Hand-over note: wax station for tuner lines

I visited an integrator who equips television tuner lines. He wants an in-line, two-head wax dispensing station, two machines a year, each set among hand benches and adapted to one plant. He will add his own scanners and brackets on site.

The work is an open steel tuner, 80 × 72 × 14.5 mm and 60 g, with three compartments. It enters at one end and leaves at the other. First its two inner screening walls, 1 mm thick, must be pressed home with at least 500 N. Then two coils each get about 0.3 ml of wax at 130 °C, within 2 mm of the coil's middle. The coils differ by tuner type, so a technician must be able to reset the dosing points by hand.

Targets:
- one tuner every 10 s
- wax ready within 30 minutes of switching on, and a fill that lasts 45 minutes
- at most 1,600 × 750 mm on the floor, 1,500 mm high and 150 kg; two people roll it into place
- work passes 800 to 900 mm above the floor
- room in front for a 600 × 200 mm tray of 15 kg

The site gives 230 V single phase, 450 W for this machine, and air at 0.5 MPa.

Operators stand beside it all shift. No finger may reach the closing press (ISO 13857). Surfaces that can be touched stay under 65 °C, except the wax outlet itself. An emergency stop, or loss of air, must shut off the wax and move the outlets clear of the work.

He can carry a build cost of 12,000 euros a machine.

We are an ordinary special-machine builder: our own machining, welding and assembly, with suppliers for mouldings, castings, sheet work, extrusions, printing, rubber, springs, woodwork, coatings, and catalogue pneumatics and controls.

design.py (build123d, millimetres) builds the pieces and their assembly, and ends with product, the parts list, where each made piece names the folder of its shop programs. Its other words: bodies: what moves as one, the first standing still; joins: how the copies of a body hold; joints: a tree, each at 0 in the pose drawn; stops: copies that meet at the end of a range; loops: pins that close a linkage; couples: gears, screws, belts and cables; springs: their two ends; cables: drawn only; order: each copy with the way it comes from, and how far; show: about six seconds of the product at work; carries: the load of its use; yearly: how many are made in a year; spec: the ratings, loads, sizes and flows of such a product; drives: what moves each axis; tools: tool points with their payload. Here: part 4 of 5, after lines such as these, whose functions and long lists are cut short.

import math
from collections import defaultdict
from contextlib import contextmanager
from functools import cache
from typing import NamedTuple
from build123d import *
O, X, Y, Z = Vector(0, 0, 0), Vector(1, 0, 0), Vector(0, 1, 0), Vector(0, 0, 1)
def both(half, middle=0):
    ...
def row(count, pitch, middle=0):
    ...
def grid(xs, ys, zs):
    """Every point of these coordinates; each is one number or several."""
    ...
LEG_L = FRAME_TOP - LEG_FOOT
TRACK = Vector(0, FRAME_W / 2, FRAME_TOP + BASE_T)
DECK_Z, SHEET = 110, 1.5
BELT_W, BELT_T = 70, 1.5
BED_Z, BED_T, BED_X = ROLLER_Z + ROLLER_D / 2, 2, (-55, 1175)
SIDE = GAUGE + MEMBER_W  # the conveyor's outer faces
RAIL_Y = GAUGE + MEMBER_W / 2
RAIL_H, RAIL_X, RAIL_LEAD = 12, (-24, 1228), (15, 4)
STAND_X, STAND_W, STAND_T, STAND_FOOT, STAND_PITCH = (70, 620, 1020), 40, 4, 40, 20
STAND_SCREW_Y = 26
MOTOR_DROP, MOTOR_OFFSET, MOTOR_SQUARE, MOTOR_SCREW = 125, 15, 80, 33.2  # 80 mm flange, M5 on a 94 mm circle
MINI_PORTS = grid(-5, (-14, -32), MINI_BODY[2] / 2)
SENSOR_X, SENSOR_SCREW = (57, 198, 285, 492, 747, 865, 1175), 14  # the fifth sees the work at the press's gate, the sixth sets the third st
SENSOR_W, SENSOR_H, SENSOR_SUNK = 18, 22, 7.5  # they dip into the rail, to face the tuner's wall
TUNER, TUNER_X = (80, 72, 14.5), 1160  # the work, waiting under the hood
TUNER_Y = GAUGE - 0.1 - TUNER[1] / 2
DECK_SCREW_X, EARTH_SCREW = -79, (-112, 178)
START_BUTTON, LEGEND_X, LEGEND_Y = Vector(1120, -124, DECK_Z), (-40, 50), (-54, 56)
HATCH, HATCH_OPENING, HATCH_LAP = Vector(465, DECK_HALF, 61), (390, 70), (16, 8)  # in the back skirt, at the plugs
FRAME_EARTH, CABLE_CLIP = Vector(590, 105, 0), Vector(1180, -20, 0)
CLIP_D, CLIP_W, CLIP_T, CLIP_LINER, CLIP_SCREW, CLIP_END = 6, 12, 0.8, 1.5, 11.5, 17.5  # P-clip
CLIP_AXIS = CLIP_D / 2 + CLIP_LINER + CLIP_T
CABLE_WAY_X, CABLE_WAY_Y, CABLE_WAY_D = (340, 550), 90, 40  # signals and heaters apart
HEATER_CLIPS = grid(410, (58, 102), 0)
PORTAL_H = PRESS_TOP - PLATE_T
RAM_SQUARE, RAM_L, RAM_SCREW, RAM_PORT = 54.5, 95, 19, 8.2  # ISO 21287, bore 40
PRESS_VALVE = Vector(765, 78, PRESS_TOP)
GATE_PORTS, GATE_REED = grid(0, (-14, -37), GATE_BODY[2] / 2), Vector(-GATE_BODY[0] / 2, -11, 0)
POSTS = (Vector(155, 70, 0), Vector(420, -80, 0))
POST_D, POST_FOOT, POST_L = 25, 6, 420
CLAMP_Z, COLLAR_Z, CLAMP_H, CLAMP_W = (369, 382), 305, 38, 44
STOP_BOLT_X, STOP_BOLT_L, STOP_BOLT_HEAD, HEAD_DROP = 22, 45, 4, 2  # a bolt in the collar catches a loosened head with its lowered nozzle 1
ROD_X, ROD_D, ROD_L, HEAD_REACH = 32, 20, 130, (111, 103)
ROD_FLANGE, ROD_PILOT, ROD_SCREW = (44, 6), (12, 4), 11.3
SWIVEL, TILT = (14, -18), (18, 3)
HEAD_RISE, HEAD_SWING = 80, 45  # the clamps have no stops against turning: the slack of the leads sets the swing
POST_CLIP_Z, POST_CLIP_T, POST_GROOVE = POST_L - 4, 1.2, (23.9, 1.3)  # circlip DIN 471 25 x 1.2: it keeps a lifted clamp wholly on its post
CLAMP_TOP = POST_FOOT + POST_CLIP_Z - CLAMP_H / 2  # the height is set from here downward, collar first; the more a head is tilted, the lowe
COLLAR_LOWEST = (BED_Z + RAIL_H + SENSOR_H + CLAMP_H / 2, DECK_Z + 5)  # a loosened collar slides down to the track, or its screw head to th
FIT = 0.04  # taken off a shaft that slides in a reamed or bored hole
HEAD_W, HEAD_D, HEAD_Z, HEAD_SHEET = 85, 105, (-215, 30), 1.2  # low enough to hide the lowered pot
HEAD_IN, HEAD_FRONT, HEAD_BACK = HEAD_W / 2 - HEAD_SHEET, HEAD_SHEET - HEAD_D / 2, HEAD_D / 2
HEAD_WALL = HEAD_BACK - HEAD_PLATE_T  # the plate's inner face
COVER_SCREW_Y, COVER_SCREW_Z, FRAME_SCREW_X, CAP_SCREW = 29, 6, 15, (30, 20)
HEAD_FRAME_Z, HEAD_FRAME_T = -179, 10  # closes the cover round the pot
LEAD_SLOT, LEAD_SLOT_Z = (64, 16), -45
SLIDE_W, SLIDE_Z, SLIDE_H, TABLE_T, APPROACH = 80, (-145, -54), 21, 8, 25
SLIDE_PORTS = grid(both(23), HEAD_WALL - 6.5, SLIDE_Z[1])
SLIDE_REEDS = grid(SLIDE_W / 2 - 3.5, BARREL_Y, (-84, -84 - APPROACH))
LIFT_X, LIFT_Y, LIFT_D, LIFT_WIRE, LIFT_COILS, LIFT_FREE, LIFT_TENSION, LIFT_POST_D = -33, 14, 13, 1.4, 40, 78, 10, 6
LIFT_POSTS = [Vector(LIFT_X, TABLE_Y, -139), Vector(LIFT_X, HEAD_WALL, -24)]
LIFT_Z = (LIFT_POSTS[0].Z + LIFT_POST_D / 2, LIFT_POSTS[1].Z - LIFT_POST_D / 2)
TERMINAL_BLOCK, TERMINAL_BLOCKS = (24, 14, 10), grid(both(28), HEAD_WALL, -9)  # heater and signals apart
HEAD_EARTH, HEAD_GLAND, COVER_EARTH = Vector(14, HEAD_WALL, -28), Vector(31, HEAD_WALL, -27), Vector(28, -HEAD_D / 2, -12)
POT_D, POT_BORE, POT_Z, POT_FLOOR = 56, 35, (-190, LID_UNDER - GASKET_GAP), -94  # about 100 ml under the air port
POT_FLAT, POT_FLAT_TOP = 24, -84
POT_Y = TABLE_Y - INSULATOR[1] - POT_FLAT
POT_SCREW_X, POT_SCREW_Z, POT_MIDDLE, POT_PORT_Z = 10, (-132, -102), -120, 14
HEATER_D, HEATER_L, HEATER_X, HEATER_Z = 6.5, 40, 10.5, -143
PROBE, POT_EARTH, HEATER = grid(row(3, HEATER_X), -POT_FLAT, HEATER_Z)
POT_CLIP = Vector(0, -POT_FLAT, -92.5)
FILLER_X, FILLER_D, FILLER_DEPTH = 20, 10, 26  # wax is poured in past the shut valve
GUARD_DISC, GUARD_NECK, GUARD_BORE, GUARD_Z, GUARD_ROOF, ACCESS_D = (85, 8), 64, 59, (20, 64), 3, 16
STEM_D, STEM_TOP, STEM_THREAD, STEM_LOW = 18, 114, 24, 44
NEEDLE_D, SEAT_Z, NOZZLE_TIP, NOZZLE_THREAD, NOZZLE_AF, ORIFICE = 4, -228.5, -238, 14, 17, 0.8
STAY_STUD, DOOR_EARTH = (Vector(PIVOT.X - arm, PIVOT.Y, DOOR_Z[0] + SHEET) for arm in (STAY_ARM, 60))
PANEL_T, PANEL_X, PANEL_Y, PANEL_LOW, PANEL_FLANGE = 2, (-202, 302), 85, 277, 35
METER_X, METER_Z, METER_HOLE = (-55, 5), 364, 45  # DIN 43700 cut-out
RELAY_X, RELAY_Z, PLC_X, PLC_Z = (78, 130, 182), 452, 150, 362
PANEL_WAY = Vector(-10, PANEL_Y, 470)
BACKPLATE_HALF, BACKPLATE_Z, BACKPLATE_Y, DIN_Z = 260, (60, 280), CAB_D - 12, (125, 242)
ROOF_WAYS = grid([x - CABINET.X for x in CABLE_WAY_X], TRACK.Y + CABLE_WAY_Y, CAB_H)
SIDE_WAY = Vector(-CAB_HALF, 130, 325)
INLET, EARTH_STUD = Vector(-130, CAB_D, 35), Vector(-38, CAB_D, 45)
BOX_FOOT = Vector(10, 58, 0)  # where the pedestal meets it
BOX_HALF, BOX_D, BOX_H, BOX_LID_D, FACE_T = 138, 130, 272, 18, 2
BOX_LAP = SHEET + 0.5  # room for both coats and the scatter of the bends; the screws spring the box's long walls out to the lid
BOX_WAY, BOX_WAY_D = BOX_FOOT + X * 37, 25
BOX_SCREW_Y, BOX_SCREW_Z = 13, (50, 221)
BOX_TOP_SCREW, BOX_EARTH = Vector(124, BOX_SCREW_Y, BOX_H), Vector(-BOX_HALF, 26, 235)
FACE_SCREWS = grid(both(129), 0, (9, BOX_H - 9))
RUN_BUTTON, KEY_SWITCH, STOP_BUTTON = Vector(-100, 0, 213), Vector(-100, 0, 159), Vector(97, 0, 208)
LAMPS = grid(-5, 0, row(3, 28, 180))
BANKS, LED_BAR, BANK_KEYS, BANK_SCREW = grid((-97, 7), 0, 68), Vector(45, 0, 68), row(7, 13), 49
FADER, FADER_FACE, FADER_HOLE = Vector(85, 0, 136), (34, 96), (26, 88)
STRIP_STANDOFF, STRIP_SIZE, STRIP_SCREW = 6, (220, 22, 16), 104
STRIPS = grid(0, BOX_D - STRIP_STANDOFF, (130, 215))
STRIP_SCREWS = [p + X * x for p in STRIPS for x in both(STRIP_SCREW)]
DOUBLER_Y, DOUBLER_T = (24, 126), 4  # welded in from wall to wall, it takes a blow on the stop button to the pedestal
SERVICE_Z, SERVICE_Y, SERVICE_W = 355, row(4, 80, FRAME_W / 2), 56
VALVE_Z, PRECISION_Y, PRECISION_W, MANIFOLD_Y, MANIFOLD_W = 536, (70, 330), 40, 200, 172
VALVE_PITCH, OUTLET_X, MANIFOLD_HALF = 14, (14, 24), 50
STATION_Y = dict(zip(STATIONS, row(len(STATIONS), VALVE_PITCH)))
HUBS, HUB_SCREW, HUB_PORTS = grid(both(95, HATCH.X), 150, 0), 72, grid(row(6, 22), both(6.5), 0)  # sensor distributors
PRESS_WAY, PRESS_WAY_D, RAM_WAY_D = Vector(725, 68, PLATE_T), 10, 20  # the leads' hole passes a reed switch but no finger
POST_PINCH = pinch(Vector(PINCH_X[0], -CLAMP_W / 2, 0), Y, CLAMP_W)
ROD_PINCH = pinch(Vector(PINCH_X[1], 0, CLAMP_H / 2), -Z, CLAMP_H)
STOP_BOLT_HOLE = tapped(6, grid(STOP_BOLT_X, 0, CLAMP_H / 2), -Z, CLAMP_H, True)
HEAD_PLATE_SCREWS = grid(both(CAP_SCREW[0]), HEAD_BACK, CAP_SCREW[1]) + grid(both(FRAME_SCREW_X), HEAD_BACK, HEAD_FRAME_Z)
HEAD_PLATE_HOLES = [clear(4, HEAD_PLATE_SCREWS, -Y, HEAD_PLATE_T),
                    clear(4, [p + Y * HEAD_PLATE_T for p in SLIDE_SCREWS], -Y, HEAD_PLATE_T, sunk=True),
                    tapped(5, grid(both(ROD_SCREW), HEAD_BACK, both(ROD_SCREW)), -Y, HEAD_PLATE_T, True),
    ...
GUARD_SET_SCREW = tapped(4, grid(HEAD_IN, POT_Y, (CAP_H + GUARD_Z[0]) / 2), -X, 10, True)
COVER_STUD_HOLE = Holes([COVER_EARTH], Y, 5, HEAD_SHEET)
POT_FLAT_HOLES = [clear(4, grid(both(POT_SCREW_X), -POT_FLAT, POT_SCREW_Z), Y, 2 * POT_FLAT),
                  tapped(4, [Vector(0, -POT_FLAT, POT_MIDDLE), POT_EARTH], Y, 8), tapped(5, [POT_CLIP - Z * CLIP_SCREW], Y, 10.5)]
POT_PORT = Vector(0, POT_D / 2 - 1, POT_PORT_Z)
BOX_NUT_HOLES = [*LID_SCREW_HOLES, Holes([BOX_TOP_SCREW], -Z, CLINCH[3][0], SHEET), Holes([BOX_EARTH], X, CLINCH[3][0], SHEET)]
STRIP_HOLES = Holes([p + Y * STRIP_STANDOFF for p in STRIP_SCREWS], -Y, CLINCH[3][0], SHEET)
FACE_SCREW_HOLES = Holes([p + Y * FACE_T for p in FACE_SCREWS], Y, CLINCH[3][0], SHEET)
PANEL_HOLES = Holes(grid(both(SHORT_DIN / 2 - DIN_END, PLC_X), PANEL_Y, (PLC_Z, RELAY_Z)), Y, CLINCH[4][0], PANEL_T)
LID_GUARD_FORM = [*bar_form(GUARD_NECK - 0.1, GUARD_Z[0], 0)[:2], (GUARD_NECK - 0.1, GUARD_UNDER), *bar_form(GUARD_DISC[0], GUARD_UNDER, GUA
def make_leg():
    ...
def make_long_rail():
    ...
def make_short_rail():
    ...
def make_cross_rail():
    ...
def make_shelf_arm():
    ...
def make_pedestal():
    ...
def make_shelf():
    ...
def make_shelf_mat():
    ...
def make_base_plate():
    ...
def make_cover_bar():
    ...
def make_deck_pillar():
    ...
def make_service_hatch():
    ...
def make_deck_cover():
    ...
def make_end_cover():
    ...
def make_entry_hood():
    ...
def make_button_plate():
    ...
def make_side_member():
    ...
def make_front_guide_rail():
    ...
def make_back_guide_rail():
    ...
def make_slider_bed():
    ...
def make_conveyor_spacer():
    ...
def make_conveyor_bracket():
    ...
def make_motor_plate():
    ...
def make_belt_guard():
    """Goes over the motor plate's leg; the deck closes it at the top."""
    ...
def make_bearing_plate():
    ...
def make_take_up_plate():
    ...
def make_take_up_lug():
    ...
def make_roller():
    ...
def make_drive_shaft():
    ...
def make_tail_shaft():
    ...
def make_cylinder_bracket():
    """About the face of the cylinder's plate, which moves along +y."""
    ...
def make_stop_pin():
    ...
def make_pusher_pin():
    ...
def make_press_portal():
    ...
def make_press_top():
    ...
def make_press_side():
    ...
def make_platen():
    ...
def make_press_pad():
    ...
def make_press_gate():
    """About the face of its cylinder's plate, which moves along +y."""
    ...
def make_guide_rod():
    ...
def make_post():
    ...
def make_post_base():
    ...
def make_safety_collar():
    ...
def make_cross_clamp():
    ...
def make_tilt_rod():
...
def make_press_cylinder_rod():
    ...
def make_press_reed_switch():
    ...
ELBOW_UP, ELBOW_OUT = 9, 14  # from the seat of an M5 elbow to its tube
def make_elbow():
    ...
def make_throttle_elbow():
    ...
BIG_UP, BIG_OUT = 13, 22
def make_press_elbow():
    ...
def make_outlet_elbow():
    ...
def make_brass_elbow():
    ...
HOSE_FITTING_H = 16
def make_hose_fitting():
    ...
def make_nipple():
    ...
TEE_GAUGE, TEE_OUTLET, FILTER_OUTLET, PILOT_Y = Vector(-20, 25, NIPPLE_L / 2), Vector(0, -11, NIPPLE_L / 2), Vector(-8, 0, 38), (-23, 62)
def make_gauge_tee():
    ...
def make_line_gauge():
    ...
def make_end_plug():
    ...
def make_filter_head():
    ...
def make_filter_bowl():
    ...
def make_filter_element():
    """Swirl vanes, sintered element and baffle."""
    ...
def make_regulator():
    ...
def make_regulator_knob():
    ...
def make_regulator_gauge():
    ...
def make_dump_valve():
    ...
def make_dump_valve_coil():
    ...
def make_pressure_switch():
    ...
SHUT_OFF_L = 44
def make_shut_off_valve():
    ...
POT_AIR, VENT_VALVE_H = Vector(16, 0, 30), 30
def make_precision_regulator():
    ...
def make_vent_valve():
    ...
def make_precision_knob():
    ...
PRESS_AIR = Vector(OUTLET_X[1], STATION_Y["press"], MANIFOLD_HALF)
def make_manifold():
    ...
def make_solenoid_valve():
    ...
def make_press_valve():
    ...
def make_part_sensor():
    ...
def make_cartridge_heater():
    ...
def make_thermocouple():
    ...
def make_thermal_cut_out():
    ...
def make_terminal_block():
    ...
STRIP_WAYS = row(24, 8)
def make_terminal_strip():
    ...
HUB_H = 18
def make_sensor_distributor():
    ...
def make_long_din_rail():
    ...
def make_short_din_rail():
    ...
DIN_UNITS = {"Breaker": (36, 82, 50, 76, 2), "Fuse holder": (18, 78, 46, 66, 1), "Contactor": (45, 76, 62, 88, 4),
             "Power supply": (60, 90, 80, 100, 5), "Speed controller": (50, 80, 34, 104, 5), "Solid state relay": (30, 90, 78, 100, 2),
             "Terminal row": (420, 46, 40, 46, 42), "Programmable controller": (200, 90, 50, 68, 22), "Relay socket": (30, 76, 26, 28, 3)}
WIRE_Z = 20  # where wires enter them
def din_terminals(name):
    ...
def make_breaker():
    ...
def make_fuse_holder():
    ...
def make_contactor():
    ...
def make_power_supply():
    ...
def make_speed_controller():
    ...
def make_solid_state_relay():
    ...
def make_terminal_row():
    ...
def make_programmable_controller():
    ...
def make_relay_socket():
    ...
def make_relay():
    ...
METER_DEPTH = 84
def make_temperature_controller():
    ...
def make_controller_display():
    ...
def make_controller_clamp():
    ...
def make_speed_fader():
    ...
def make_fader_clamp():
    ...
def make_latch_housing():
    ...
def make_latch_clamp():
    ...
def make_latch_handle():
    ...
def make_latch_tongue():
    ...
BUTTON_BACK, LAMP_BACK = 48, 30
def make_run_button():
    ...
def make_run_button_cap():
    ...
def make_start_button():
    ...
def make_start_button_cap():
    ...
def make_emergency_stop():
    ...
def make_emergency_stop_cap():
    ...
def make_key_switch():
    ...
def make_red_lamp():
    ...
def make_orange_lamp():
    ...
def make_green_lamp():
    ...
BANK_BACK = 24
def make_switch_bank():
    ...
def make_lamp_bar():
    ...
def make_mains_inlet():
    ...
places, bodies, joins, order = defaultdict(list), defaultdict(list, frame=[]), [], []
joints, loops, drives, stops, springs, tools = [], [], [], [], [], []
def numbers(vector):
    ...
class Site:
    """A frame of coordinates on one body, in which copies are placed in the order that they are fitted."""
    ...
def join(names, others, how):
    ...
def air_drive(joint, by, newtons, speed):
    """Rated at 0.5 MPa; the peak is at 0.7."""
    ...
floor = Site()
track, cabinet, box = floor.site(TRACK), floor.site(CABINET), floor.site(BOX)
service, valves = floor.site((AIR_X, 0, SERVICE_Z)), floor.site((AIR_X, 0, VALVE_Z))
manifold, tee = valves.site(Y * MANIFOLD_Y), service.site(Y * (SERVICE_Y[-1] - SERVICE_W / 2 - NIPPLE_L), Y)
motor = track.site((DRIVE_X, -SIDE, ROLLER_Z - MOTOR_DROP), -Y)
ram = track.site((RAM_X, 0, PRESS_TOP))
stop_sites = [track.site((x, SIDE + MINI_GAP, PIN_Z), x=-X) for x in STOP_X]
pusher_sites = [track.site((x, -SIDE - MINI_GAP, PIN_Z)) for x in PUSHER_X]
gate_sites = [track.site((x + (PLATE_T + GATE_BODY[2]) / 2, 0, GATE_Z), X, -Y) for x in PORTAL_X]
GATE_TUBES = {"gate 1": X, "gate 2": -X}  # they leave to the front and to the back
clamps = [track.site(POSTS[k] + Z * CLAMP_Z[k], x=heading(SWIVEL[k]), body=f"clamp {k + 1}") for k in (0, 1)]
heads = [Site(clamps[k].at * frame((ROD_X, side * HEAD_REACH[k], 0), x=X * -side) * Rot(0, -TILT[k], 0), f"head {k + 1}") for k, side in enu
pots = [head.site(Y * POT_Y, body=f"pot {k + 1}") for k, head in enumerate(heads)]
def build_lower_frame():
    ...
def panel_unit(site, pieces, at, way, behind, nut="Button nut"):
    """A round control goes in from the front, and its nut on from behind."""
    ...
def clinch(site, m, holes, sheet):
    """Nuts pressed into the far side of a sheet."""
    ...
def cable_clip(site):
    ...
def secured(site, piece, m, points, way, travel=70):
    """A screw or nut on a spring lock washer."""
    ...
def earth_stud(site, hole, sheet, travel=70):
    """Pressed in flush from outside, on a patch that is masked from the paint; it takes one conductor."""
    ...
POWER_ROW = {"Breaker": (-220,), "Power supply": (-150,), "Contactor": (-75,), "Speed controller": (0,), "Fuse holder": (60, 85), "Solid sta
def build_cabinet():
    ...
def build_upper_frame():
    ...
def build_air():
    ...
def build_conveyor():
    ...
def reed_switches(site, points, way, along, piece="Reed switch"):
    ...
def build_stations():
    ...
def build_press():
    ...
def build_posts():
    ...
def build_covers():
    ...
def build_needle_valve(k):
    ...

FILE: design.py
def build_head(k):
    n, clamp, head, pot, post = k + 1, clamps[k], heads[k], pots[k], [f"Post-{k + 1}"]
    collar = track.site(POSTS[k] + Z * COLLAR_Z, body=f"collar {n}")
    safety = collar.put("Safety collar", O, Z, 160)
    collar.fit("Cap screw M6x40", POST_PINCH[0].points, -Y)
    with collar.group(f"stop bolt {n}", Z):
        bolt = collar.put("Stop bolt", (STOP_BOLT_X, 0, CLAMP_Z[k] - COLLAR_Z - CLAMP_H / 2 - HEAD_DROP - STOP_BOLT_HEAD))
        collar.put("Stop nut", STOP_BOLT_HOLE.points, -Z)
    cross = clamp.put("Cross clamp", O, Z, 100)
    clamp.fit("Cap screw M6x40", POST_PINCH[0].points, -Y)
    circlip = track.put("Post circlip", POSTS[k] + Z * (POST_FOOT + POST_CLIP_Z))
    highest = CLAMP_TOP - CLAMP_Z[k]
    lowest = highest - HEAD_RISE
    collar.joint(collar.body, "slide", track, Z, range=[COLLAR_LOWEST[k] - COLLAR_Z, HEAD_DROP], holds_by=safety + post)
    clamp.joint(f"post {n}", "turn-slide", track, Z, range={"slide": [lowest, highest], "turn": both(HEAD_SWING)}, holds_by=cross + post,
                after={collar.body: lowest + HEAD_DROP, f"tilt {n}": (HEAD_SWING, -HEAD_SWING)[k] - TILT[k]})
    stops.extend([{"joint": f"post {n}.slide", "at": lowest, "between": cross + bolt}, {"joint": f"post {n}.slide", "at": highest, "between": cross + circlip},
                  {"joint": collar.body, "at": HEAD_DROP, "between": bolt + cross}])
    head.joint(f"tilt {n}", "hinge", clamp, -Y, Y * HEAD_REACH[k], range=both(HEAD_SWING, -TILT[k]), holds_by=cross + [f"Tilt rod-{n}"])
    pot.joint(f"approach {n}", "slide", head, -Z, range=[0, APPROACH])
    with head.group(head.body, -Y, 130):
        head.put("Head plate")
        head.fit("Tilt rod", Y * HEAD_BACK, Y)
        head.fit("Cap screw M5x12", grid(both(ROD_SCREW), HEAD_BACK + ROD_FLANGE[1], both(ROD_SCREW)), Y, ROD_L)
        head.fit("Cable gland", HEAD_GLAND, -Y)
        head.fit("Long spring post", LIFT_POSTS[1], -Y)
        head.fit("Terminal block", TERMINAL_BLOCKS, -Y)
        head.fit("Cap screw M3x16", [p - Y * TERMINAL_BLOCK[2] for p in TERMINAL_BLOCKS], -Y)
        secured(head, "Button screw M4x8", 4, [HEAD_EARTH], -Y)
        with head.group(f"slide {n}", -Y):
            slide = head.add("Air slide") + head.site(body=pot.body).add("Air slide table")
            head.step(slide, Z)
            reed_switches(head, SLIDE_REEDS, -Y, Z, "Slide reed switch")
            head.site(body=pot.body).fit("Short spring post", LIFT_POSTS[0], -Y)
            head.fit("Slide throttle elbow", SLIDE_PORTS, Z, x=Y)
        head.fit("Countersunk screw M4x16", HEAD_PLATE_HOLES[1].points, Y)
        pot.put("Insulator", (0, POT_FLAT, POT_MIDDLE), -Y)
        with pot.group(pot.body, -Y):
            pot.put("Melt pot")
            pot.put("Cartridge heater", HEATER, -Y, z=Y)
            pot.fit("Set screw M4x6", (HEATER_X + (HEATER_D - FIT) / 2 + 6, 0, HEATER_Z), X)
            pot.fit("Thermocouple", PROBE, -Y)
            secured(pot, "Button screw M4x8", 4, [POT_EARTH], -Y)
            pot.fit("Thermal cut out", (0, -POT_FLAT, POT_MIDDLE), -Y)
            pot.fit("Elbow", POT_PORT, Y, x=-Z)
            pot.put("Nozzle seal", Z * (POT_Z[0] + 0.6), -Z)
            nozzle = pot.put("Nozzle", O, -Z)
        secured(pot, "Cap screw M4x60", 4, POT_FLAT_HOLES[0].points, -Y)  # the washers follow the insulator as it settles
        cable_clip(pot.site(POT_CLIP, -Y, -Z))
        low, high = grid(LIFT_X, LIFT_Y, LIFT_Z)
        lift = head.put("Lift spring", low, -X)
        springs.append({"copy": lift[0], "from": [head.body, numbers(head.point(high))], "to": [pot.body, numbers(head.point(low))]})
        head.put("Head cap", O, Z, 70)
        head.put("Head frame", Z * HEAD_FRAME_Z, -Z, 80)
        head.fit("Button screw M4x16", HEAD_PLATE_SCREWS, Y)
        build_needle_valve(k)
        guard = head.put("Lid guard", Y * POT_Y, Z, 130)
        head.fit("Set screw M4x6", (LID_GUARD_FORM[1][0] / 2 + 6, POT_Y, GUARD_SET_SCREW.points[0].Z), X)
        join(head.fit("Access cap", (FILLER_X, POT_Y, GUARD_Z[1]), Z), guard, "snap")
        with head.group(f"head cover {n}", -Y, 120):
            earth_stud(head, COVER_STUD_HOLE, head.put("Head cover"))
        head.fit("Button screw M4x8", grid(both(FRAME_SCREW_X), -HEAD_D / 2, HEAD_FRAME_Z), -Y)
        for side in (-1, 1):
            head.fit("Button screw M4x8", grid(side * HEAD_W / 2, both(COVER_SCREW_Y), COVER_SCREW_Z), X * side)
    clamp.fit("Cap screw M6x35", ROD_PINCH[0].points, Z)
    air_drive(f"approach {n}", slide, 100, 100)
    tools.append({"on": nozzle[0], "at": numbers(pot.point(Z * NOZZLE_TIP)), "payload_kg": 0.1})  # a pot full of wax


def build_operator_box():
    with box.group("operator box", Z):
        shell = box.put("Operator box")
        join(box.put("Box doubler", Z * SHEET, -Y, BOX_D), shell, "weld")  # TIG fillets
        for holes in BOX_NUT_HOLES:
            clinch(box, 3, holes, shell)
        join(box.put("Box standoff", STRIP_HOLES.points, Y, z=-Y), shell, "press")
    box.put("Cap screw M8x25", BOX_FOOT + Z * (SHEET + DOUBLER_T), [Z * 40, Y * -BOX_D])
    box.put("Box grommet", BOX_WAY + Z * SHEET)
    box.fit("Button screw M3x6", BOX_EARTH, -X)
    box.fit("Terminal strip", STRIPS, -Y, BOX_D)
    box.fit("Button screw M3x8", [p - Y * 4 for p in STRIP_SCREWS], -Y, BOX_D)
    with box.group("operator panel", -Y):
        box.put("Faceplate")
        panel_unit(box, ["Run button", "Run button cap"], RUN_BUTTON, -Y, FACE_T)
        panel_unit(box, ["Emergency stop", "Emergency stop cap"], STOP_BUTTON, -Y, FACE_T)
        panel_unit(box, ["Key switch"], KEY_SWITCH, -Y, FACE_T)
        for colour, at in zip(("Green", "Orange", "Red"), LAMPS):
            panel_unit(box, [f"{colour} lamp"], at, -Y, FACE_T, "Lamp nut")
        box.fit("Speed fader", FADER, -Y)
        box.put("Fader clamp", FADER, Y, z=-Y)
        box.put("Switch bank", BANKS, Y, z=-Y)
        box.put("Lamp bar", LED_BAR, Y, z=-Y)
        box.fit("Button screw M3x6", [p + Z * z for p in [*BANKS, LED_BAR] for z in both(BANK_SCREW)], -Y)
        with box.group("box lid", Y):
            clinch(box, 3, FACE_SCREW_HOLES, box.put("Box lid"))
        box.fit("Button screw M3x6", FACE_SCREWS, -Y)
    for side in (-1, 1):
        box.fit("Button screw M3x6", grid(side * (BOX_HALF + BOX_LAP), BOX_SCREW_Y, BOX_SCREW_Z), X * side)
    box.fit("Button screw M3x6", BOX_TOP_SCREW + Z * BOX_LAP, Z)


def build_machine():
    build_lower_frame()
    with cabinet.group("cabinet", Z, LEG_L):
        build_cabinet()
    build_upper_frame()
    build_air()
    build_posts()
    with track.group("conveyor", Z, 560):
        build_conveyor()
    track.fit("Cap screw M8x14", grid(STAND_X, both(SIDE + STAND_SCREW_Y), STAND_T), Z, 120)
    build_stations()
    build_press()
    build_covers()
    build_head(0)
    build_head(1)
    build_operator_box()
    work = track.site((TUNER_X, TUNER_Y, BED_Z + BELT_T), body="work")
    work.put("Tuner", O, X, 130)
    work.joint("feed", "slide", track, -X, range=[0, TUNER_X - SENSOR_X[0]], holds_by="load", lifts_off=True)  # the belt carries it by friction


build_machine()


# ================================================================ Tubes and cables
cables = []
BLACK_LEAD, GREY_LEAD, RED_LEAD, BLUE_TUBE, EARTH_LEAD = "black rubber", "#6d6f6e plastic", "#a8403a plastic", "#8f9db3 plastic", "#7fa030 plastic"


def lay(d, finish, *way, bend=3.5):
    """A cable along straight runs with round corners. A Site in the list holds for the points after it."""
    marks = []
    for item in way:
        if isinstance(item, Site):
            site = item
        else:
            marks.append((site.body, site.point(item)))
    runs = [b - a for (_, a), (_, b) in zip(marks, marks[1:])]
    wanted = [0, *[bend * d * math.tan(math.radians(a.get_angle(b)) / 2) + 1 for a, b in zip(runs, runs[1:])], 0]
    share = [min(1, (run.length - 1) / (a + b + 1e-9)) for run, a, b in zip(runs, wanted, wanted[1:])]
    through = [(*marks[0], runs[0])]
    for k, (body, corner) in enumerate(marks[1:-1], 1):
        back = wanted[k] * min(share[k - 1], share[k])
        through += [(body, corner - runs[k - 1].normalized() * back, runs[k - 1]), (body, corner + runs[k].normalized() * back, runs[k])]
    through.append((*marks[-1], runs[-1]))
    cables.append({"d": d, "finish": finish, "through": [[body, numbers(p), numbers(v.normalized())] for body, p, v in through]})
    return cables[-1]["through"]


def on_track(site, p):
    return site.point(p) - TRACK


free_sockets = [[hub + p + Z * HUB_H for p in HUB_PORTS] for hub in HUBS]
WIRE_Y, LANE_Z = BACKPLATE_Y - WIRE_Z, (16, 10)
ROW_TOP, ROW_LOW = (DIN_Z[1] + s * DIN_UNITS["Terminal row"][1] / 2 for s in (1, -1))


def from_valve(joint, port, to_x):
    """Up from the manifold, and along the base plate under the belt."""
    start = on_track(manifold, (OUTLET_X[port], STATION_Y[joint], MANIFOLD_HALF))
    z, lane = LANE_Z[port], 0.45 * start.Y - 5
    return [track, start, (start.X, start.Y, z), (14, start.Y, z), (46, lane, z), (to_x, lane, z)]


def to_distributor(x, y):
    socket = free_sockets[x > HATCH.X].pop(0)
    return [track, (x, y, 38), (x, 124, 38), (socket.X, socket.Y, 38), socket]


def to_cabinet(way, dx, dy, terminal, z=24):
    """Down through base plate and roof, by the signal way (0) or the heater way (1), to the terminal row."""
    hole = ROOF_WAYS[way] + Vector(dx, dy, 0)
    return [track, (CABLE_WAY_X[way] + dx, CABLE_WAY_Y + dy, z), cabinet, hole - Z * 30, (terminal, WIRE_Y, ROW_TOP + 30), (terminal, WIRE_Y, ROW_TOP)]


def through_side(dy, dz, terminal):
    hole = SIDE_WAY + Vector(0, dy, dz)
    return [cabinet, hole - X * 42, hole + X * 50, (terminal, WIRE_Y, ROW_TOP + 60), (terminal, WIRE_Y, ROW_TOP)]


def lay_air_supply():
    inlet = SERVICE_Y[-1] + SERVICE_W / 2 + SHUT_OFF_L
    lay(10, GREY_LEAD, service, (0, inlet, 0), (0, inlet + 40, 0), floor, (-88, 405, 170), (-70, 405, 5), (70, 470, 5), bend=9)  # air hose from the shop's line
    low, high = SERVICE_Y[0] - SERVICE_W / 2 - BIG_UP, PRECISION_Y[0] - PRECISION_W / 2 - BIG_UP
    lay(8, BLACK_LEAD, service, (0, low, BIG_OUT), (0, low, BIG_OUT + 14), floor, (-14, -12, 435), valves, (0, high, -BIG_OUT - 18), (0, high, -BIG_OUT), bend=5)
    # Pilot air is taken ahead of the soft start, so that the valves switch while the pressure rises
    second, first = (FILTER_OUTLET + Y * y for y in SERVICE_Y[1::2])
    ends = grid(0, PILOT_Y, -MANIFOLD_HALF)
    lay(6, RED_LEAD, service, second, second - X * 22, second + Vector(-22, 10, 40), manifold, ends[0] - Z * 24, ends[0])
    lay(6, RED_LEAD, tee, TEE_OUTLET, TEE_OUTLET - Y * 12, TEE_OUTLET - Vector(24, 45, 0), TEE_OUTLET - Vector(24, 78, 0), manifold, ends[1] - Z * 12, ends[1])
    lay(6, GREY_LEAD, service, first, first - X * 34, (-42, 202, 62), (-42, 140, 68), (-42, SERVICE_Y[0] + 14, 42), (-18, SERVICE_Y[0] + 14, 42))
    start, valve = on_track(manifold, PRESS_AIR), PRESS_VALVE
    lay(6, BLACK_LEAD, track, start, (start.X, start.Y, 22), (valve.X, start.Y, 22), (valve.X, valve.Y, 22), valve)
    low, high = (on_track(ram, p + Vector(-BIG_UP, BIG_OUT, 0)) for p in RAM_PORTS)
    lay(6, BLACK_LEAD, track, low, (low.X, valve.Y - 9, low.Z))
    lay(6, BLACK_LEAD, track, high, (high.X, valve.Y, high.Z), (high.X, valve.Y, valve.Z + 24), bend=8)
    lay(10, "#c9c5bc plastic", manifold, Z * (-MANIFOLD_HALF - 8), Z * (-MANIFOLD_HALF - 50), *through_side(-3, -6, -195))
    lay(4, GREY_LEAD, service, (0, SERVICE_Y[0] + 22, 57), (0, SERVICE_Y[0] + 48, 57), *through_side(-9, 5, -185))
    lay(4, GREY_LEAD, service, (20, SERVICE_Y[0], -70), (56, SERVICE_Y[0], -70), (56, SERVICE_Y[0], 70), (20, 100, 97), *through_side(-3, 10, -175))
    lay(7, BLACK_LEAD, motor, (0, -MOTOR_OFFSET, -MOTOR_L), (0, -MOTOR_OFFSET, -MOTOR_L - 35), floor, (22, 315, 650), (22, 250, 450), (-8, 180, 447), *through_side(7, 4, -205))


def lay_stations():
    for x, reach in zip(SENSOR_X, (35, 20, 22, 22, -14, -20)):
        top = Vector(x, RAIL_Y, BED_Z + RAIL_H + SENSOR_H)
        lay(3, RED_LEAD if x in SENSOR_X[2:4] else "#8a5a3c plastic", track, top, top + Z * 12, (x + reach, SIDE + 5, top.Z + 12), *to_distributor(x + reach, SIDE + 5))
    for kind, sites in (("stop", stop_sites), ("pusher", pusher_sites)):
        for k, site in enumerate(sites, 1):
            for port, seat in enumerate(MINI_PORTS):
                end = seat + Vector(-ELBOW_OUT, 0, ELBOW_UP)
                corner = on_track(site, end - X * 15)
                lay(4, BLACK_LEAD, *from_valve(f"{kind} {k}", port, corner.X), (corner.X, corner.Y, 26), corner, site, end)
            corner = on_track(site, (27, -28, 3.5))
            lay(3, BLACK_LEAD, site, (16.5, -28, 3.5), track, corner, *to_distributor(corner.X, corner.Y))
    for site, (name, out) in zip(gate_sites, GATE_TUBES.items()):
        for port, seat in enumerate(GATE_PORTS):
            corner = on_track(site, seat + Z * ELBOW_UP + out * (SIDE + 9 + 7 * port))
            lay(4, BLACK_LEAD, *from_valve(name, port, corner.X), (corner.X, corner.Y, 26), corner, site, seat + Z * ELBOW_UP + out * ELBOW_OUT)
        start = on_track(site, GATE_REED - Vector(4.5, 17, 0))
        lay(3, BLACK_LEAD, track, start, (start.X, SIDE + 5, start.Z), *to_distributor(start.X, SIDE + 5))
    eye = Vector(SENSOR_X[-1] + SENSOR_W / 2, RAIL_Y, BED_Z + RAIL_H + 14)
    lay(6, BLACK_LEAD, track, eye, eye + X * 20, (1235, -36, 152), (1305, -45, 150), (1305, -45, -35), (1224, CABLE_CLIP.Y, -40), (1224, CABLE_CLIP.Y, CLIP_AXIS),
        (1130, CABLE_CLIP.Y, CLIP_AXIS), (1050, CABLE_CLIP.Y, 38), *to_distributor(580, CABLE_CLIP.Y), bend=5)
    down = PRESS_WAY + Z * (PORTAL_H + 48)
    starts = [[ram, (x, RAM_SQUARE / 2 + 1, z), (x, 55, z)] for x, z in ((-11, 30), (11, 66))] + [[track, PRESS_VALVE + Vector(40, 0, 36), PRESS_VALVE + Vector(40, 14, 52), (735, 92, down.Z)]]
    for start, dy in zip(starts, row(3, 3)):
        lay(3, BLACK_LEAD, *start, track, down + Y * dy, *to_distributor(down.X + dy, down.Y + dy))
    button = START_BUTTON + Z * (SHEET - BUTTON_BACK)
    lay(4, BLACK_LEAD, track, button, (button.X, button.Y, 38), *to_distributor(690, button.Y))
    near, far = (hub + Vector(-34, -13, 8) for hub in HUBS)
    lay(7, GREY_LEAD, track, near, *to_cabinet(0, -4, -9, -45, 8))
    lay(7, GREY_LEAD, track, far, (far.X, CABLE_WAY_Y, 8), *to_cabinet(0, -9, 0, -55, 8))
    lay(3, EARTH_LEAD, track, FRAME_EARTH + Z * 4, FRAME_EARTH + Z * 24, *to_cabinet(1, 8, 6, 195))
    lay(3, EARTH_LEAD, track, (*EARTH_SCREW, DECK_Z - 10), (*EARTH_SCREW, 45), (CABLE_WAY_X[1], 172, 30), *to_cabinet(1, 0, 9, 205))


# The six leads of each head hang in a loop, with slack for its rise and swing, and go down behind the back rail
LEAD_LOOPS = [[Vector(184, 33, 292), Vector(200, 45, 232), Vector(310, 105, 175)],
              [Vector(403, -38, 296), Vector(398, 57, 298), Vector(375, 85, 280)]]
LEAD_DROPS = [Vector(x, SIDE + 5, 165) for x in (328, 360)]


def lay_head(k):
    n, head, pot, side = k + 1, heads[k], pots[k], (1, -1)[k]
    loop = [on_track(head, (0, HEAD_BACK, LEAD_SLOT_Z)), *LEAD_LOOPS[k], LEAD_DROPS[k]]
    drops = [LEAD_DROPS[k] + X * x for x in row(6, 5)]

    def from_head(i, x, z=26):
        """Out of the head plate's slot, round the loop as one of a bundle, and down through the deck."""
        bundle = [b + (c - a).cross(Z).normalized().rotate(Axis(O, c - a), 60 * i) * 4.2 for a, b, c in zip(loop, loop[1:], loop[2:])]
        return [head, (x, HEAD_BACK + 18, LEAD_SLOT_Z), track, *bundle, drops[i], (drops[i].X, drops[i].Y, z)]

    def backward(way):
        marks = []
        for item in way:
            if isinstance(item, Site):
                site = item
            else:
                marks = [site, item, *marks]
        return marks

    for port, (i, seat) in enumerate(zip((5, 0)[::side], SLIDE_PORTS)):
        lay(4, BLUE_TUBE, head, (seat.X, seat.Y + ELBOW_OUT, LEAD_SLOT_Z), *from_head(i, seat.X, LANE_Z[port]), *backward(from_valve(f"approach {n}", port, drops[i].X)))
    source = on_track(valves, POT_AIR + Vector(0, PRECISION_Y[1 - k], VENT_VALVE_H))
    end = POT_PORT + Vector(0, ELBOW_UP, -ELBOW_OUT)
    lay(4, RED_LEAD, pot, end, head, (0, end.Y + POT_Y, LEAD_SLOT_Z), *from_head(2, 0), (drops[2].X, side * 118, 26), (40, side * 118, 26),
        (source.X, source.Y, 26), source)
    signals, power = TERMINAL_BLOCKS

    def from_block(block_at, i, x):
        start = block_at + Vector(x - math.copysign(19, x), -6, -TERMINAL_BLOCK[1] / 2)
        return [head, start, (x, HEAD_WALL - 17, LEAD_SLOT_Z), *from_head(i, x)]

    clip, gland = HEATER_CLIPS[k] + Z * CLIP_AXIS, HEAD_GLAND - Y * CABLE_GLAND_H
    lay(CLIP_D, RED_LEAD, head, gland, HEAD_GLAND + Y * 30, *from_head(1, 0, CLIP_AXIS + 40 * k)[2:], clip - X * 24, clip + X * 70,
        (clip.X + 105, clip.Y, 26), *to_cabinet(1, 6 * side, -4, 185 + 5 * side, 26))
    lay(3, GREY_LEAD, *from_block(signals, 3, -14), *to_cabinet(0, -2 * side, 12, -25 + 5 * side))
    lay(3, BLACK_LEAD, *from_block(signals, 4, -8)[:-1], *to_distributor(drops[4].X, drops[4].Y))

    # Inside the cover. Live, neutral and earth leave the pot in a glass sleeve, which is clipped to it and loops up to the terminals.
    face, sleeve = HEAD_WALL - TERMINAL_BLOCK[2], POT_CLIP + Vector(CLIP_W / 2, -CLIP_AXIS, 0)
    cut_out = Vector(0, -POT_FLAT - 9, POT_MIDDLE)
    lay(2, RED_LEAD, pot, HEATER - X, HEATER + Vector(-1, -9, 0), cut_out - Z * 16, cut_out - Z * 8)
    mouth = Vector(32, 6, power.Z)
    loom = lay(CLIP_D, RED_LEAD, pot, sleeve, sleeve - X * 18, (-35, -36, sleeve.Z), head, (-35, -44, -42), (mouth.X, -44, -42), mouth - Y * 14, mouth)
    for finish, start, pole in ((RED_LEAD, [cut_out + X * 8, cut_out + X * 17, sleeve + X * 11], (7.5, 3.5)),
                                (RED_LEAD, [HEATER + X, HEATER + Vector(1, -9, 0), cut_out + X * 20, sleeve + X * 14], (-7.5, 3.5)),
                                (EARTH_LEAD, [POT_EARTH - Y * 3.1, POT_EARTH - Y * 14, cut_out + Vector(23, -4, 0), sleeve + X * 17], (7.5, -3.5))):
        end = Vector(power.X + pole[0], face, power.Z + pole[1])
        lay(2, finish, pot, *start, sleeve).extend([*loom[1:], [head.body, numbers(head.point(end)), numbers(head.way(Y))]])
        lay(2, finish, head, gland, gland - Y * 10, (end.X, gland.Y - 10, end.Z), end)  # its core in the heater cable
    earth = HEAD_EARTH - Y * 3.1
    lay(2, EARTH_LEAD, head, earth, (20, HEAD_WALL - 6, power.Z - TERMINAL_BLOCK[1] / 2))
    lay(2, EARTH_LEAD, head, COVER_EARTH + Y * 12, COVER_EARTH + Y * 19, (39, -22, -4), (39, face, -4))
    lay(2, GREY_LEAD, pot, PROBE - Y * 4, PROBE - Y * 12, (-34, -24, -128), (-34, 4, -100), head, (-34, -26, -60), (-34, -10, signals.Z), (-34, face, signals.Z))
    for reed, x in zip(SLIDE_REEDS, (-23, -19)):
        start, across = reed + Vector(-3, -2.5, REED_L - 3), SLIDE_Z[1] - x - 16
        lay(3, BLACK_LEAD, head, start, (3 - x, start.Y, start.Z), (3 - x, start.Y, across), (8, 26, across), (x, 26, across), (x, 26, signals.Z), (x, face, signals.Z))

    # The needle hoses rise inside the first post and arch over to their heads
    bore = POSTS[0] + Y * (-3.2, 3.2)[k]
    top = STEM_TOP + HOSE_FITTING_H
    hose = lay(6, BLUE_TUBE, *from_valve(f"needle {n}", 0, 108 - 7 * k), (112 - 7 * k, bore.Y, 34), bore + Z * 82, bore + Z * (POST_FOOT + POST_L))
    rise = [("frame", track.point(p), v) for p, v in HOSE_ARCHES[k]] + [(pot.body, pot.point(Z * top), pot.way(-Z))]
    hose += [[body, numbers(p), numbers(Vector(v).normalized())] for body, p, v in rise]

HOSE_ARCHES = [[((157, 2, 552), (0.1, -1, 0))], [((255, 55, 530), (1, -0.17, 0.65)), ((410, 30, 574), (1, -0.15, 0))]]


def lay_cabinet():
    def terminal(piece, copy, way, top):
        x = POWER_ROW[piece][copy] + din_terminals(piece)[way]
        return Vector(x, WIRE_Y, DIN_Z[0] + top * DIN_UNITS[piece][1] / 2)

    def link(finish, a, b, lane):
        lay(5, finish, cabinet, a, (a.X, a.Y, lane), (b.X, b.Y, lane), b)

    breaker, inlet, stud_tip = terminal("Breaker", 0, 0, -1), INLET - Y * 24, EARTH_STUD - Y * 12
    lay(7, BLACK_LEAD, cabinet, inlet, inlet - Y * 40, (breaker.X, WIRE_Y, inlet.Z), breaker)
    # Each protective conductor has an earth terminal of its own on the row
    lay(3, EARTH_LEAD, cabinet, inlet + X * 6, inlet + Vector(6, -24, 0), (-108, WIRE_Y, inlet.Z + 35), (-108, WIRE_Y, ROW_LOW))
    lay(3, EARTH_LEAD, cabinet, stud_tip, (stud_tip.X, WIRE_Y, stud_tip.Z), (stud_tip.X, WIRE_Y, ROW_LOW))
    lay(3, EARTH_LEAD, cabinet.site(body="door"), DOOR_EARTH + Z * 10.5, DOOR_EARTH + Z * 30, cabinet, (280, 70, 60), (170, WIRE_Y, 66), (170, WIRE_Y, ROW_LOW))
    panel_screw = PANEL_HOLES.points[0] + Y * 5
    lay(3, EARTH_LEAD, cabinet, panel_screw, (panel_screw.X, WIRE_Y, PLC_Z), (panel_screw.X, WIRE_Y, ROW_TOP))
    for piece, copy, way in [("Breaker", 0, 1), ("Power supply", 0, 1), ("Power supply", 0, 4), ("Contactor", 0, 0), ("Contactor", 0, 3), ("Speed controller", 0, 1),
                             ("Speed controller", 0, 3), ("Solid state relay", 0, 1), ("Solid state relay", 1, 1)]:
        start = terminal(piece, copy, way, 1) + X * 2 * (piece == "Breaker")
        lay(5, GREY_LEAD, cabinet, start, (start.X, WIRE_Y, ROW_LOW))
    link(BLACK_LEAD, terminal("Contactor", 0, 3, -1), terminal("Speed controller", 0, 0, -1), DIN_Z[0] - 64)
    for k, x in enumerate(METER_X):
        link(BLACK_LEAD, terminal("Contactor", 0, 1 + k, 1), terminal("Fuse holder", k, 0, 1), DIN_Z[0] + 78 - 10 * k)
        link(BLACK_LEAD, terminal("Fuse holder", k, 0, -1), terminal("Solid state relay", k, 0, -1), DIN_Z[0] - 68 - 10 * k)
        back, relay = Vector(x, PANEL_Y + METER_DEPTH, METER_Z), terminal("Solid state relay", k, 0, 1)
        lay(4, RED_LEAD, cabinet, back - Z * 12, back + Vector(0, 50, -12), relay + Vector(0, -50, 35), relay + Z * 35, relay)
        for dx in both(12):  # mains, and the thermocouple
            lay(4, GREY_LEAD, cabinet, back + X * dx, (x + dx, WIRE_Y, METER_Z), (x + dx, WIRE_Y, ROW_TOP))
        alarm, way = back + Z * 12, x + (-30, 30)[k]
        lay(4, BLACK_LEAD, cabinet, alarm, alarm + Y * 40, (way, WIRE_Y, alarm.Z), (way, WIRE_Y, ROW_TOP))
    face, half = PANEL_Y - WIRE_Z, DIN_UNITS["Programmable controller"][1] / 2

    def behind(dx, dz, way):
        hole = PANEL_WAY + Vector(dx, 0, dz)
        return [hole - Y * 40, hole + Y * 100, (way, WIRE_Y, ROW_TOP + 50), (way, WIRE_Y, ROW_TOP)]

    for k, x in enumerate((80, 180)):  # inputs and outputs
        low = PLC_Z - half
        lay(8, GREY_LEAD, cabinet, (x, face, low), (x, face, low - 35), (40, 45 - 10 * k, low - 35), (40, 45 - 10 * k, 420), *behind(9 * k - 4, -7, 45 + 30 * k))
    low, high = (Vector(PLC_X + din_terminals("Programmable controller")[way], PANEL_Y - 46, PLC_Z + s * (half - 7)) for way, s in ((8, -1), (12, 1)))
    lay(5, BLACK_LEAD, cabinet, high, high - Y * 29, low - Y * 29, low)  # 24 V to the outputs' common
    for k, x in enumerate(RELAY_X):
        top = RELAY_Z + DIN_UNITS["Relay socket"][1] / 2
        lay(5, BLACK_LEAD, cabinet, (x, face, top), (x, face, top + 24 + 7 * k), (30, 45, top + 24 + 7 * k), *behind(7 - 7 * k, 7, 105 + 20 * k))


def lay_operator_box():
    """One way and one core for each conductor: 24 on the lower strip, 17 and the earth on the upper."""
    panel = [[(at, BANK_BACK, len(BANK_KEYS) + 1) for at in (*BANKS, LED_BAR)],
             [(RUN_BUTTON, BUTTON_BACK, 2), (KEY_SWITCH, BUTTON_BACK, 2), *[(at, LAMP_BACK, 2) for at in LAMPS], (FADER, BANK_BACK, 3), (STOP_BUTTON, BUTTON_BACK, 4)]]
    for strip, units, side in zip(STRIPS, panel, (1, -1)):
        pins = [at + Vector(0, back, z) for at, back, count in units for z in row(count, 4)]
        for pin, x in zip(pins, STRIP_WAYS[(len(STRIP_WAYS) - len(pins)) // 2:]):
            end = strip + Vector(x, -STRIP_SIZE[2], 5)
            lay(1.5, GREY_LEAD, box, pin, (pin.X, BUTTON_BACK + 10, pin.Z), end - Y * 10, end)
        dy = 4.6 * side
        drop, end = on_track(box, BOX_WAY + Y * dy), strip + Vector(BOX_WAY.X, -8, -STRIP_SIZE[1] / 2)
        lay(9, BLACK_LEAD, box, end, end - Z * 25, BOX_WAY + Vector(0, dy, 35), track, (drop.X, drop.Y, 30 - dy), (drop.X, 70, 30 - dy), (1060, 100, 30 - dy),
            (900, 125, 30 - dy), (420, 122, 34 - dy), *to_cabinet(0, 7, dy, 10 + 5 * side, 34 - dy))
    spare = STRIPS[1] + Vector(STRIP_WAYS[0], -STRIP_SIZE[2], 5)
    lay(1.5, EARTH_LEAD, box, BOX_EARTH + X * 6, BOX_EARTH + X * 14, (BOX_EARTH.X + 14, BUTTON_BACK + 10, BOX_EARTH.Z), spare - Y * 10, spare)


lay_air_supply()
lay_stations()
lay_head(0)
lay_head(1)
lay_cabinet()
lay_operator_box()


def copies(shape, piece):
    return [place * shape for place in places[piece]]


if __name__ == "__main__":
    assembly = Compound(children=[
        *copies(make_long_rail(), "Long rail"),  # Long rail
        *copies(make_slot_nut(8), "Slot nut M8"),  # Slot nut M8
        *copies(make_button_screw(8, 20), "Button screw M8x20"),  # Button screw M8x20
        *copies(make_cross_rail(), "Cross rail"),  # Cross rail
        *copies(make_short_rail(), "Short rail"),  # Short rail
        *copies(make_leg(), "Leg"),  # Leg
        *copies(make_levelling_foot(), "Levelling foot"),  # Levelling foot
        *copies(make_foot_nut(), "Foot nut"),  # Foot nut
        *copies(make_castor_fork(), "Castor fork"),  # Castor fork
        *copies(make_castor_wheel(), "Castor wheel"),  # Castor wheel
        *copies(make_cabinet_front(), "Cabinet front"),  # Cabinet front
        *copies(make_door_block(), "Door block"),  # Door block
        *copies(make_door_strike(), "Door strike"),  # Door strike
        *copies(make_stay_bracket(), "Stay bracket"),  # Stay bracket
        *copies(make_cabinet_shell(), "Cabinet shell"),  # Cabinet shell
        *copies(make_clinch_nut(6), "Clinch nut M6"),  # Clinch nut M6
        *copies(make_standoff(), "Standoff"),  # Standoff
        *copies(make_grommet(), "Grommet"),  # Grommet
        *copies(make_mains_inlet(), "Mains inlet"),  # Mains inlet
        *copies(make_button_nut(), "Button nut"),  # Button nut
        *copies(make_cap_screw(4, 10), "Earth screw"),  # Earth screw
        *copies(make_earth_nut(), "Earth nut"),  # Earth nut
        *copies(make_backplate(), "Backplate"),  # Backplate
        *copies(make_clinch_nut(4), "Clinch nut M4"),  # Clinch nut M4
        *copies(make_long_din_rail(), "Long DIN rail"),  # Long DIN rail
        *copies(make_button_screw(4, 6), "Button screw M4x6"),  # Button screw M4x6
        *copies(make_breaker(), "Breaker"),  # Breaker
        *copies(make_power_supply(), "Power supply"),  # Power supply
        *copies(make_contactor(), "Contactor"),  # Contactor
        *copies(make_speed_controller(), "Speed controller"),  # Speed controller
        *copies(make_fuse_holder(), "Fuse holder"),  # Fuse holder
        *copies(make_solid_state_relay(), "Solid state relay"),  # Solid state relay
        *copies(make_terminal_row(), "Terminal row"),  # Terminal row
        *copies(make_button_screw(4, 8), "Button screw M4x8"),  # Button screw M4x8
        *copies(make_instrument_panel(), "Instrument panel"),  # Instrument panel
        *copies(make_panel_grommet(), "Panel grommet"),  # Panel grommet
        *copies(make_short_din_rail(), "Short DIN rail"),  # Short DIN rail
        *copies(make_programmable_controller(), "Programmable controller"),  # Programmable controller
        *copies(make_relay_socket(), "Relay socket"),  # Relay socket
        *copies(make_relay(), "Relay"),  # Relay
        *copies(make_temperature_controller(), "Temperature controller"),  # Temperature controller
        *copies(make_controller_display(), "Controller display"),  # Controller display
        *copies(make_controller_clamp(), "Controller clamp"),  # Controller clamp
        *copies(make_door_washer(), "Door washer"),  # Door washer
        *copies(make_door(), "Door"),  # Door
        *copies(make_door_stud(), "Door stud"),  # Door stud
        *copies(make_stay_washer(), "Stay washer"),  # Stay washer
        *copies(make_door_stay(), "Door stay"),  # Door stay
        *copies(make_lock_nut(), "Lock nut"),  # Lock nut
        *copies(make_latch_housing(), "Latch housing"),  # Latch housing
        *copies(make_latch_handle(), "Latch handle"),  # Latch handle
        *copies(make_latch_clamp(), "Latch clamp"),  # Latch clamp
        *copies(make_latch_tongue(), "Latch tongue"),  # Latch tongue
        *copies(make_shoulder_screw(), "Shoulder screw"),  # Shoulder screw
        *copies(make_door_pane(), "Door pane"),  # Door pane
        *copies(make_pivot_screw(), "Pivot screw"),  # Pivot screw
        *copies(make_washer(), "Washer"),  # Washer
        *copies(make_cap_screw(6, 50), "Cap screw M6x50"),  # Cap screw M6x50
        *copies(make_slot_nut(6), "Slot nut M6"),  # Slot nut M6
        *copies(make_shelf_arm(), "Shelf arm"),  # Shelf arm
        *copies(make_arm_cap(), "Arm cap"),  # Arm cap
        *copies(make_base_plate(), "Base plate"),  # Base plate
        *copies(make_cap_screw(8, 20), "Cap screw M8x20"),  # Cap screw M8x20
        *copies(make_pedestal(), "Pedestal"),  # Pedestal
        *copies(make_cap_screw(8, 25), "Cap screw M8x25"),  # Cap screw M8x25
        *copies(make_sensor_distributor(), "Sensor distributor"),  # Sensor distributor
        *copies(make_button_screw(4, 12), "Button screw M4x12"),  # Button screw M4x12
        *copies(make_cable_clip(), "Cable clip"),  # Cable clip
        *copies(make_cable_clip_liner(), "Cable clip liner"),  # Cable clip liner
        *copies(make_button_screw(5, 10), "Button screw M5x10"),  # Button screw M5x10
        *copies(make_deck_pillar(), "Deck pillar"),  # Deck pillar
        *copies(make_pillar_stud(), "Pillar stud"),  # Pillar stud
        *copies(make_cover_bar(), "Cover bar"),  # Cover bar
        *copies(make_cap_screw(5, 25), "Cap screw M5x25"),  # Cap screw M5x25
        *copies(make_dump_valve(), "Dump valve"),  # Dump valve
        *copies(make_dump_valve_coil(), "Dump valve coil"),  # Dump valve coil
        *copies(make_nipple(), "Nipple"),  # Nipple
        *copies(make_filter_head(), "Filter head"),  # Filter head
        *copies(make_filter_element(), "Filter element"),  # Filter element
        *copies(make_filter_bowl(), "Filter bowl"),  # Filter bowl
        *copies(make_regulator(), "Regulator"),  # Regulator
        *copies(make_regulator_knob(), "Regulator knob"),  # Regulator knob
        *copies(make_regulator_gauge(), "Regulator gauge"),  # Regulator gauge
        *copies(make_shut_off_valve(), "Shut off valve"),  # Shut off valve
        *copies(make_outlet_elbow(), "Outlet elbow"),  # Outlet elbow
        *copies(make_pressure_switch(), "Pressure switch"),  # Pressure switch
        *copies(make_service_plate(), "Service plate"),  # Service plate
        *copies(make_cap_screw(5, 12), "Cap screw M5x12"),  # Cap screw M5x12
        *copies(make_cap_screw(6, 14), "Cap screw M6x14"),  # Cap screw M6x14
        *copies(make_precision_regulator(), "Precision regulator"),  # Precision regulator
        *copies(make_precision_knob(), "Precision knob"),  # Precision knob
        *copies(make_manifold(), "Manifold"),  # Manifold
        *copies(make_solenoid_valve(), "Solenoid valve"),  # Solenoid valve
        *copies(make_cap_screw(3, 35), "Cap screw M3x35"),  # Cap screw M3x35
        *copies(make_brass_elbow(), "Brass elbow"),  # Brass elbow
        *copies(make_end_plug(), "End plug"),  # End plug
        *copies(make_valve_plate(), "Valve plate"),  # Valve plate
        *copies(make_post_base(), "Post base"),  # Post base
        *copies(make_post(), "Post"),  # Post
        *copies(make_set_screw(8, 8), "Set screw M8x8"),  # Set screw M8x8
        *copies(make_cap_screw(6, 20), "Cap screw M6x20"),  # Cap screw M6x20
        *copies(make_conveyor_spacer(), "Conveyor spacer"),  # Conveyor spacer
        *copies(make_side_member(), "Side member"),  # Side member
        *copies(make_conveyor_bracket(), "Conveyor bracket"),  # Conveyor bracket
        *copies(make_cap_screw(6, 30), "Cap screw M6x30"),  # Cap screw M6x30
        *copies(make_cap_screw(6, 25), "Cap screw M6x25"),  # Cap screw M6x25
        *copies(make_slider_bed(), "Slider bed"),  # Slider bed
        *copies(make_drive_shaft(), "Drive shaft"),  # Drive shaft
        *copies(make_key(), "Key"),  # Key
        *copies(make_roller(), "Roller"),  # Roller
        *copies(make_set_screw(5, 12), "Set screw M5x12"),  # Set screw M5x12
        *copies(make_tail_shaft(), "Tail shaft"),  # Tail shaft
        *copies(make_bearing_plate(), "Bearing plate"),  # Bearing plate
        *copies(make_bearing_outer_ring(), "Bearing outer ring"),  # Bearing outer ring
        *copies(make_bearing_inner_ring(), "Bearing inner ring"),  # Bearing inner ring
        *copies(make_circlip(), "Circlip"),  # Circlip
        *copies(make_take_up_plate(), "Take up plate"),  # Take up plate
        *copies(make_conveyor_belt(), "Conveyor belt"),  # Conveyor belt
        *copies(make_motor_plate(), "Motor plate"),  # Motor plate
        *copies(make_take_up_lug(), "Take up lug"),  # Take up lug
        *copies(make_cap_screw(5, 20), "Cap screw M5x20"),  # Cap screw M5x20
        *copies(make_front_guide_rail(), "Front guide rail"),  # Front guide rail
        *copies(make_back_guide_rail(), "Back guide rail"),  # Back guide rail
        *copies(make_countersunk_screw(5, 25), "Countersunk screw M5x25"),  # Countersunk screw M5x25
        *copies(make_gearmotor(), "Gearmotor"),  # Gearmotor
        *copies(make_gearmotor_shaft(), "Gearmotor shaft"),  # Gearmotor shaft
        *copies(make_roller_pulley(), "Roller pulley"),  # Roller pulley
        *copies(make_toothed_belt(), "Toothed belt"),  # Toothed belt
        *copies(make_motor_pulley(), "Motor pulley"),  # Motor pulley
        *copies(make_set_screw(4, 6), "Set screw M4x6"),  # Set screw M4x6
        *copies(make_belt_guard(), "Belt guard"),  # Belt guard
        *copies(make_cap_screw(8, 14), "Cap screw M8x14"),  # Cap screw M8x14
        *copies(make_mini_cylinder(), "Mini cylinder"),  # Mini cylinder
        *copies(make_mini_cylinder_rod(), "Mini cylinder rod"),  # Mini cylinder rod
        *copies(make_reed_switch(), "Reed switch"),  # Reed switch
        *copies(make_button_screw(3, 6), "Button screw M3x6"),  # Button screw M3x6
        *copies(make_stop_pin(), "Stop pin"),  # Stop pin
        *copies(make_throttle_elbow(), "Throttle elbow"),  # Throttle elbow
        *copies(make_cylinder_bracket(), "Cylinder bracket"),  # Cylinder bracket
        *copies(make_cap_screw(3, 8), "Cap screw M3x8"),  # Cap screw M3x8
        *copies(make_pusher_pin(), "Pusher pin"),  # Pusher pin
        *copies(make_part_sensor(), "Part sensor"),  # Part sensor
        *copies(make_press_top(), "Press top"),  # Press top
        *copies(make_guide_bush(), "Guide bush"),  # Guide bush
        *copies(make_press_cylinder(), "Press cylinder"),  # Press cylinder
        *copies(make_press_cylinder_rod(), "Press cylinder rod"),  # Press cylinder rod
        *copies(make_press_reed_switch(), "Press reed switch"),  # Press reed switch
        *copies(make_countersunk_screw(6, 25), "Countersunk screw M6x25"),  # Countersunk screw M6x25
        *copies(make_ram_nut(), "Ram nut"),  # Ram nut
        *copies(make_platen(), "Platen"),  # Platen
        *copies(make_guide_rod(), "Guide rod"),  # Guide rod
        *copies(make_press_pad(), "Press pad"),  # Press pad
        *copies(make_countersunk_screw(4, 16), "Countersunk screw M4x16"),  # Countersunk screw M4x16
        *copies(make_press_portal(), "Press portal"),  # Press portal
        *copies(make_press_elbow(), "Press elbow"),  # Press elbow
        *copies(make_press_valve(), "Press valve"),  # Press valve
        *copies(make_cap_screw(3, 30), "Cap screw M3x30"),  # Cap screw M3x30
        *copies(make_press_side(), "Press side"),  # Press side
        *copies(make_button_screw(4, 10), "Button screw M4x10"),  # Button screw M4x10
        *copies(make_entry_hood(), "Entry hood"),  # Entry hood
        *copies(make_deck_cover(), "Deck cover"),  # Deck cover
        *copies(make_end_cover(), "End cover"),  # End cover
        *copies(make_button_plate(), "Button plate"),  # Button plate
        *copies(make_start_button(), "Start button"),  # Start button
        *copies(make_start_button_cap(), "Start button cap"),  # Start button cap
        *copies(make_cap_screw(4, 10), "Cap screw M4x10"),  # Cap screw M4x10
        *copies(make_service_hatch(), "Service hatch"),  # Service hatch
        *copies(make_shelf(), "Shelf"),  # Shelf
        *copies(make_countersunk_screw(6, 20), "Countersunk screw M6x20"),  # Countersunk screw M6x20
        *copies(make_shelf_mat(), "Shelf mat"),  # Shelf mat
        *copies(make_safety_collar(), "Safety collar"),  # Safety collar
        *copies(make_cap_screw(6, 40), "Cap screw M6x40"),  # Cap screw M6x40
        *copies(make_cross_clamp(), "Cross clamp"),  # Cross clamp
        *copies(make_head_plate(), "Head plate"),  # Head plate
        *copies(make_tilt_rod(), "Tilt rod"),  # Tilt rod
        *copies(make_terminal_block(), "Terminal block"),  # Terminal block
        *copies(make_cap_screw(3, 16), "Cap screw M3x16"),  # Cap screw M3x16
        *copies(make_air_slide(), "Air slide"),  # Air slide
        *copies(make_air_slide_table(), "Air slide table"),  # Air slide table
        *copies(make_insulator(), "Insulator"),  # Insulator
        *copies(make_melt_pot(), "Melt pot"),  # Melt pot
        *copies(make_cartridge_heater(), "Cartridge heater"),  # Cartridge heater
        *copies(make_thermocouple(), "Thermocouple"),  # Thermocouple
        *copies(make_thermal_cut_out(), "Thermal cut out"),  # Thermal cut out
        *copies(make_elbow(), "Elbow"),  # Elbow
        *copies(make_nozzle_seal(), "Nozzle seal"),  # Nozzle seal
        *copies(make_nozzle(), "Nozzle"),  # Nozzle
        *copies(make_cap_screw(4, 60), "Cap screw M4x60"),  # Cap screw M4x60
        *copies(make_head_cap(), "Head cap"),  # Head cap
        *copies(make_head_frame(), "Head frame"),  # Head frame
        *copies(make_button_screw(4, 16), "Button screw M4x16"),  # Button screw M4x16
        *copies(make_pot_lid(), "Pot lid"),  # Pot lid
        *copies(make_needle_seal(), "Needle seal"),  # Needle seal
        *copies(make_lid_seal(), "Lid seal"),  # Lid seal
        *copies(make_needle_piston(), "Needle piston"),  # Needle piston
        *copies(make_piston_seal(), "Piston seal"),  # Piston seal
        *copies(make_tail_seal(), "Tail seal"),  # Tail seal
        *copies(make_needle(), "Needle"),  # Needle
        *copies(make_needle_spring(), "Needle spring"),  # Needle spring
        *copies(make_needle_cylinder(), "Needle cylinder"),  # Needle cylinder
        *copies(make_hose_fitting(), "Hose fitting"),  # Hose fitting
        *copies(make_head_cover(), "Head cover"),  # Head cover
        *copies(make_cap_screw(6, 35), "Cap screw M6x35"),  # Cap screw M6x35
        *copies(make_operator_box(), "Operator box"),  # Operator box
        *copies(make_box_doubler(), "Box doubler"),  # Box doubler
        *copies(make_clinch_nut(3), "Clinch nut M3"),  # Clinch nut M3
        *copies(make_box_standoff(), "Box standoff"),  # Box standoff
        *copies(make_box_grommet(), "Box grommet"),  # Box grommet
        *copies(make_terminal_strip(), "Terminal strip"),  # Terminal strip
        *copies(make_button_screw(3, 8), "Button screw M3x8"),  # Button screw M3x8
        *copies(make_faceplate(), "Faceplate"),  # Faceplate
        *copies(make_run_button(), "Run button"),  # Run button
        *copies(make_run_button_cap(), "Run button cap"),  # Run button cap
        *copies(make_emergency_stop(), "Emergency stop"),  # Emergency stop
        *copies(make_emergency_stop_cap(), "Emergency stop cap"),  # Emergency stop cap
        *copies(make_key_switch(), "Key switch"),  # Key switch
        *copies(make_green_lamp(), "Green lamp"),  # Green lamp
        *copies(make_lamp_nut(), "Lamp nut"),  # Lamp nut
        *copies(make_orange_lamp(), "Orange lamp"),  # Orange lamp
        *copies(make_red_lamp(), "Red lamp"),  # Red lamp
        *copies(make_speed_fader(), "Speed fader"),  # Speed fader
        *copies(make_fader_clamp(), "Fader clamp"),  # Fader clamp
        *copies(make_switch_bank(), "Switch bank"),  # Switch bank
        *copies(make_lamp_bar(), "Lamp bar"),  # Lamp bar
        *copies(make_box_lid(), "Box lid"),  # Box lid
        *copies(make_castor_stem(), "Castor stem"),  # Castor stem
        *copies(make_corner_bracket(), "Corner bracket"),  # Corner bracket
        *copies(make_button_screw(8, 16), "Button screw M8x16"),  # Button screw M8x16
        *copies(make_door_stud(), "Earth stud"),  # Earth stud
        *copies(make_lock_washer(4), "Lock washer M4"),  # Lock washer M4
        *copies(make_lock_washer(5), "Lock washer M5"),  # Lock washer M5
        *copies(make_cap_screw(3, 25), "Cap screw M3x25"),  # Cap screw M3x25
        *copies(make_countersunk_screw(4, 25), "Countersunk screw M4x25"),  # Countersunk screw M4x25
        *copies(make_base_grommet(), "Base grommet"),  # Base grommet
        *copies(make_vent_valve(), "Vent valve"),  # Vent valve
        *copies(make_gauge_tee(), "Gauge tee"),  # Gauge tee
        *copies(make_line_gauge(), "Line gauge"),  # Line gauge
        *copies(make_gate_cylinder(), "Gate cylinder"),  # Gate cylinder
        *copies(make_gate_cylinder_rod(), "Gate cylinder rod"),  # Gate cylinder rod
        *copies(make_press_gate(), "Press gate"),  # Press gate
        *copies(make_edge_trim(), "Edge trim"),  # Edge trim
        *copies(make_stop_bolt(), "Stop bolt"),  # Stop bolt
        *copies(make_stop_nut(), "Stop nut"),  # Stop nut
        *copies(make_cable_gland(), "Cable gland"),  # Cable gland
        *copies(make_long_spring_post(), "Long spring post"),  # Long spring post
        *copies(make_short_spring_post(), "Short spring post"),  # Short spring post
        *copies(make_lift_spring(), "Lift spring"),  # Lift spring
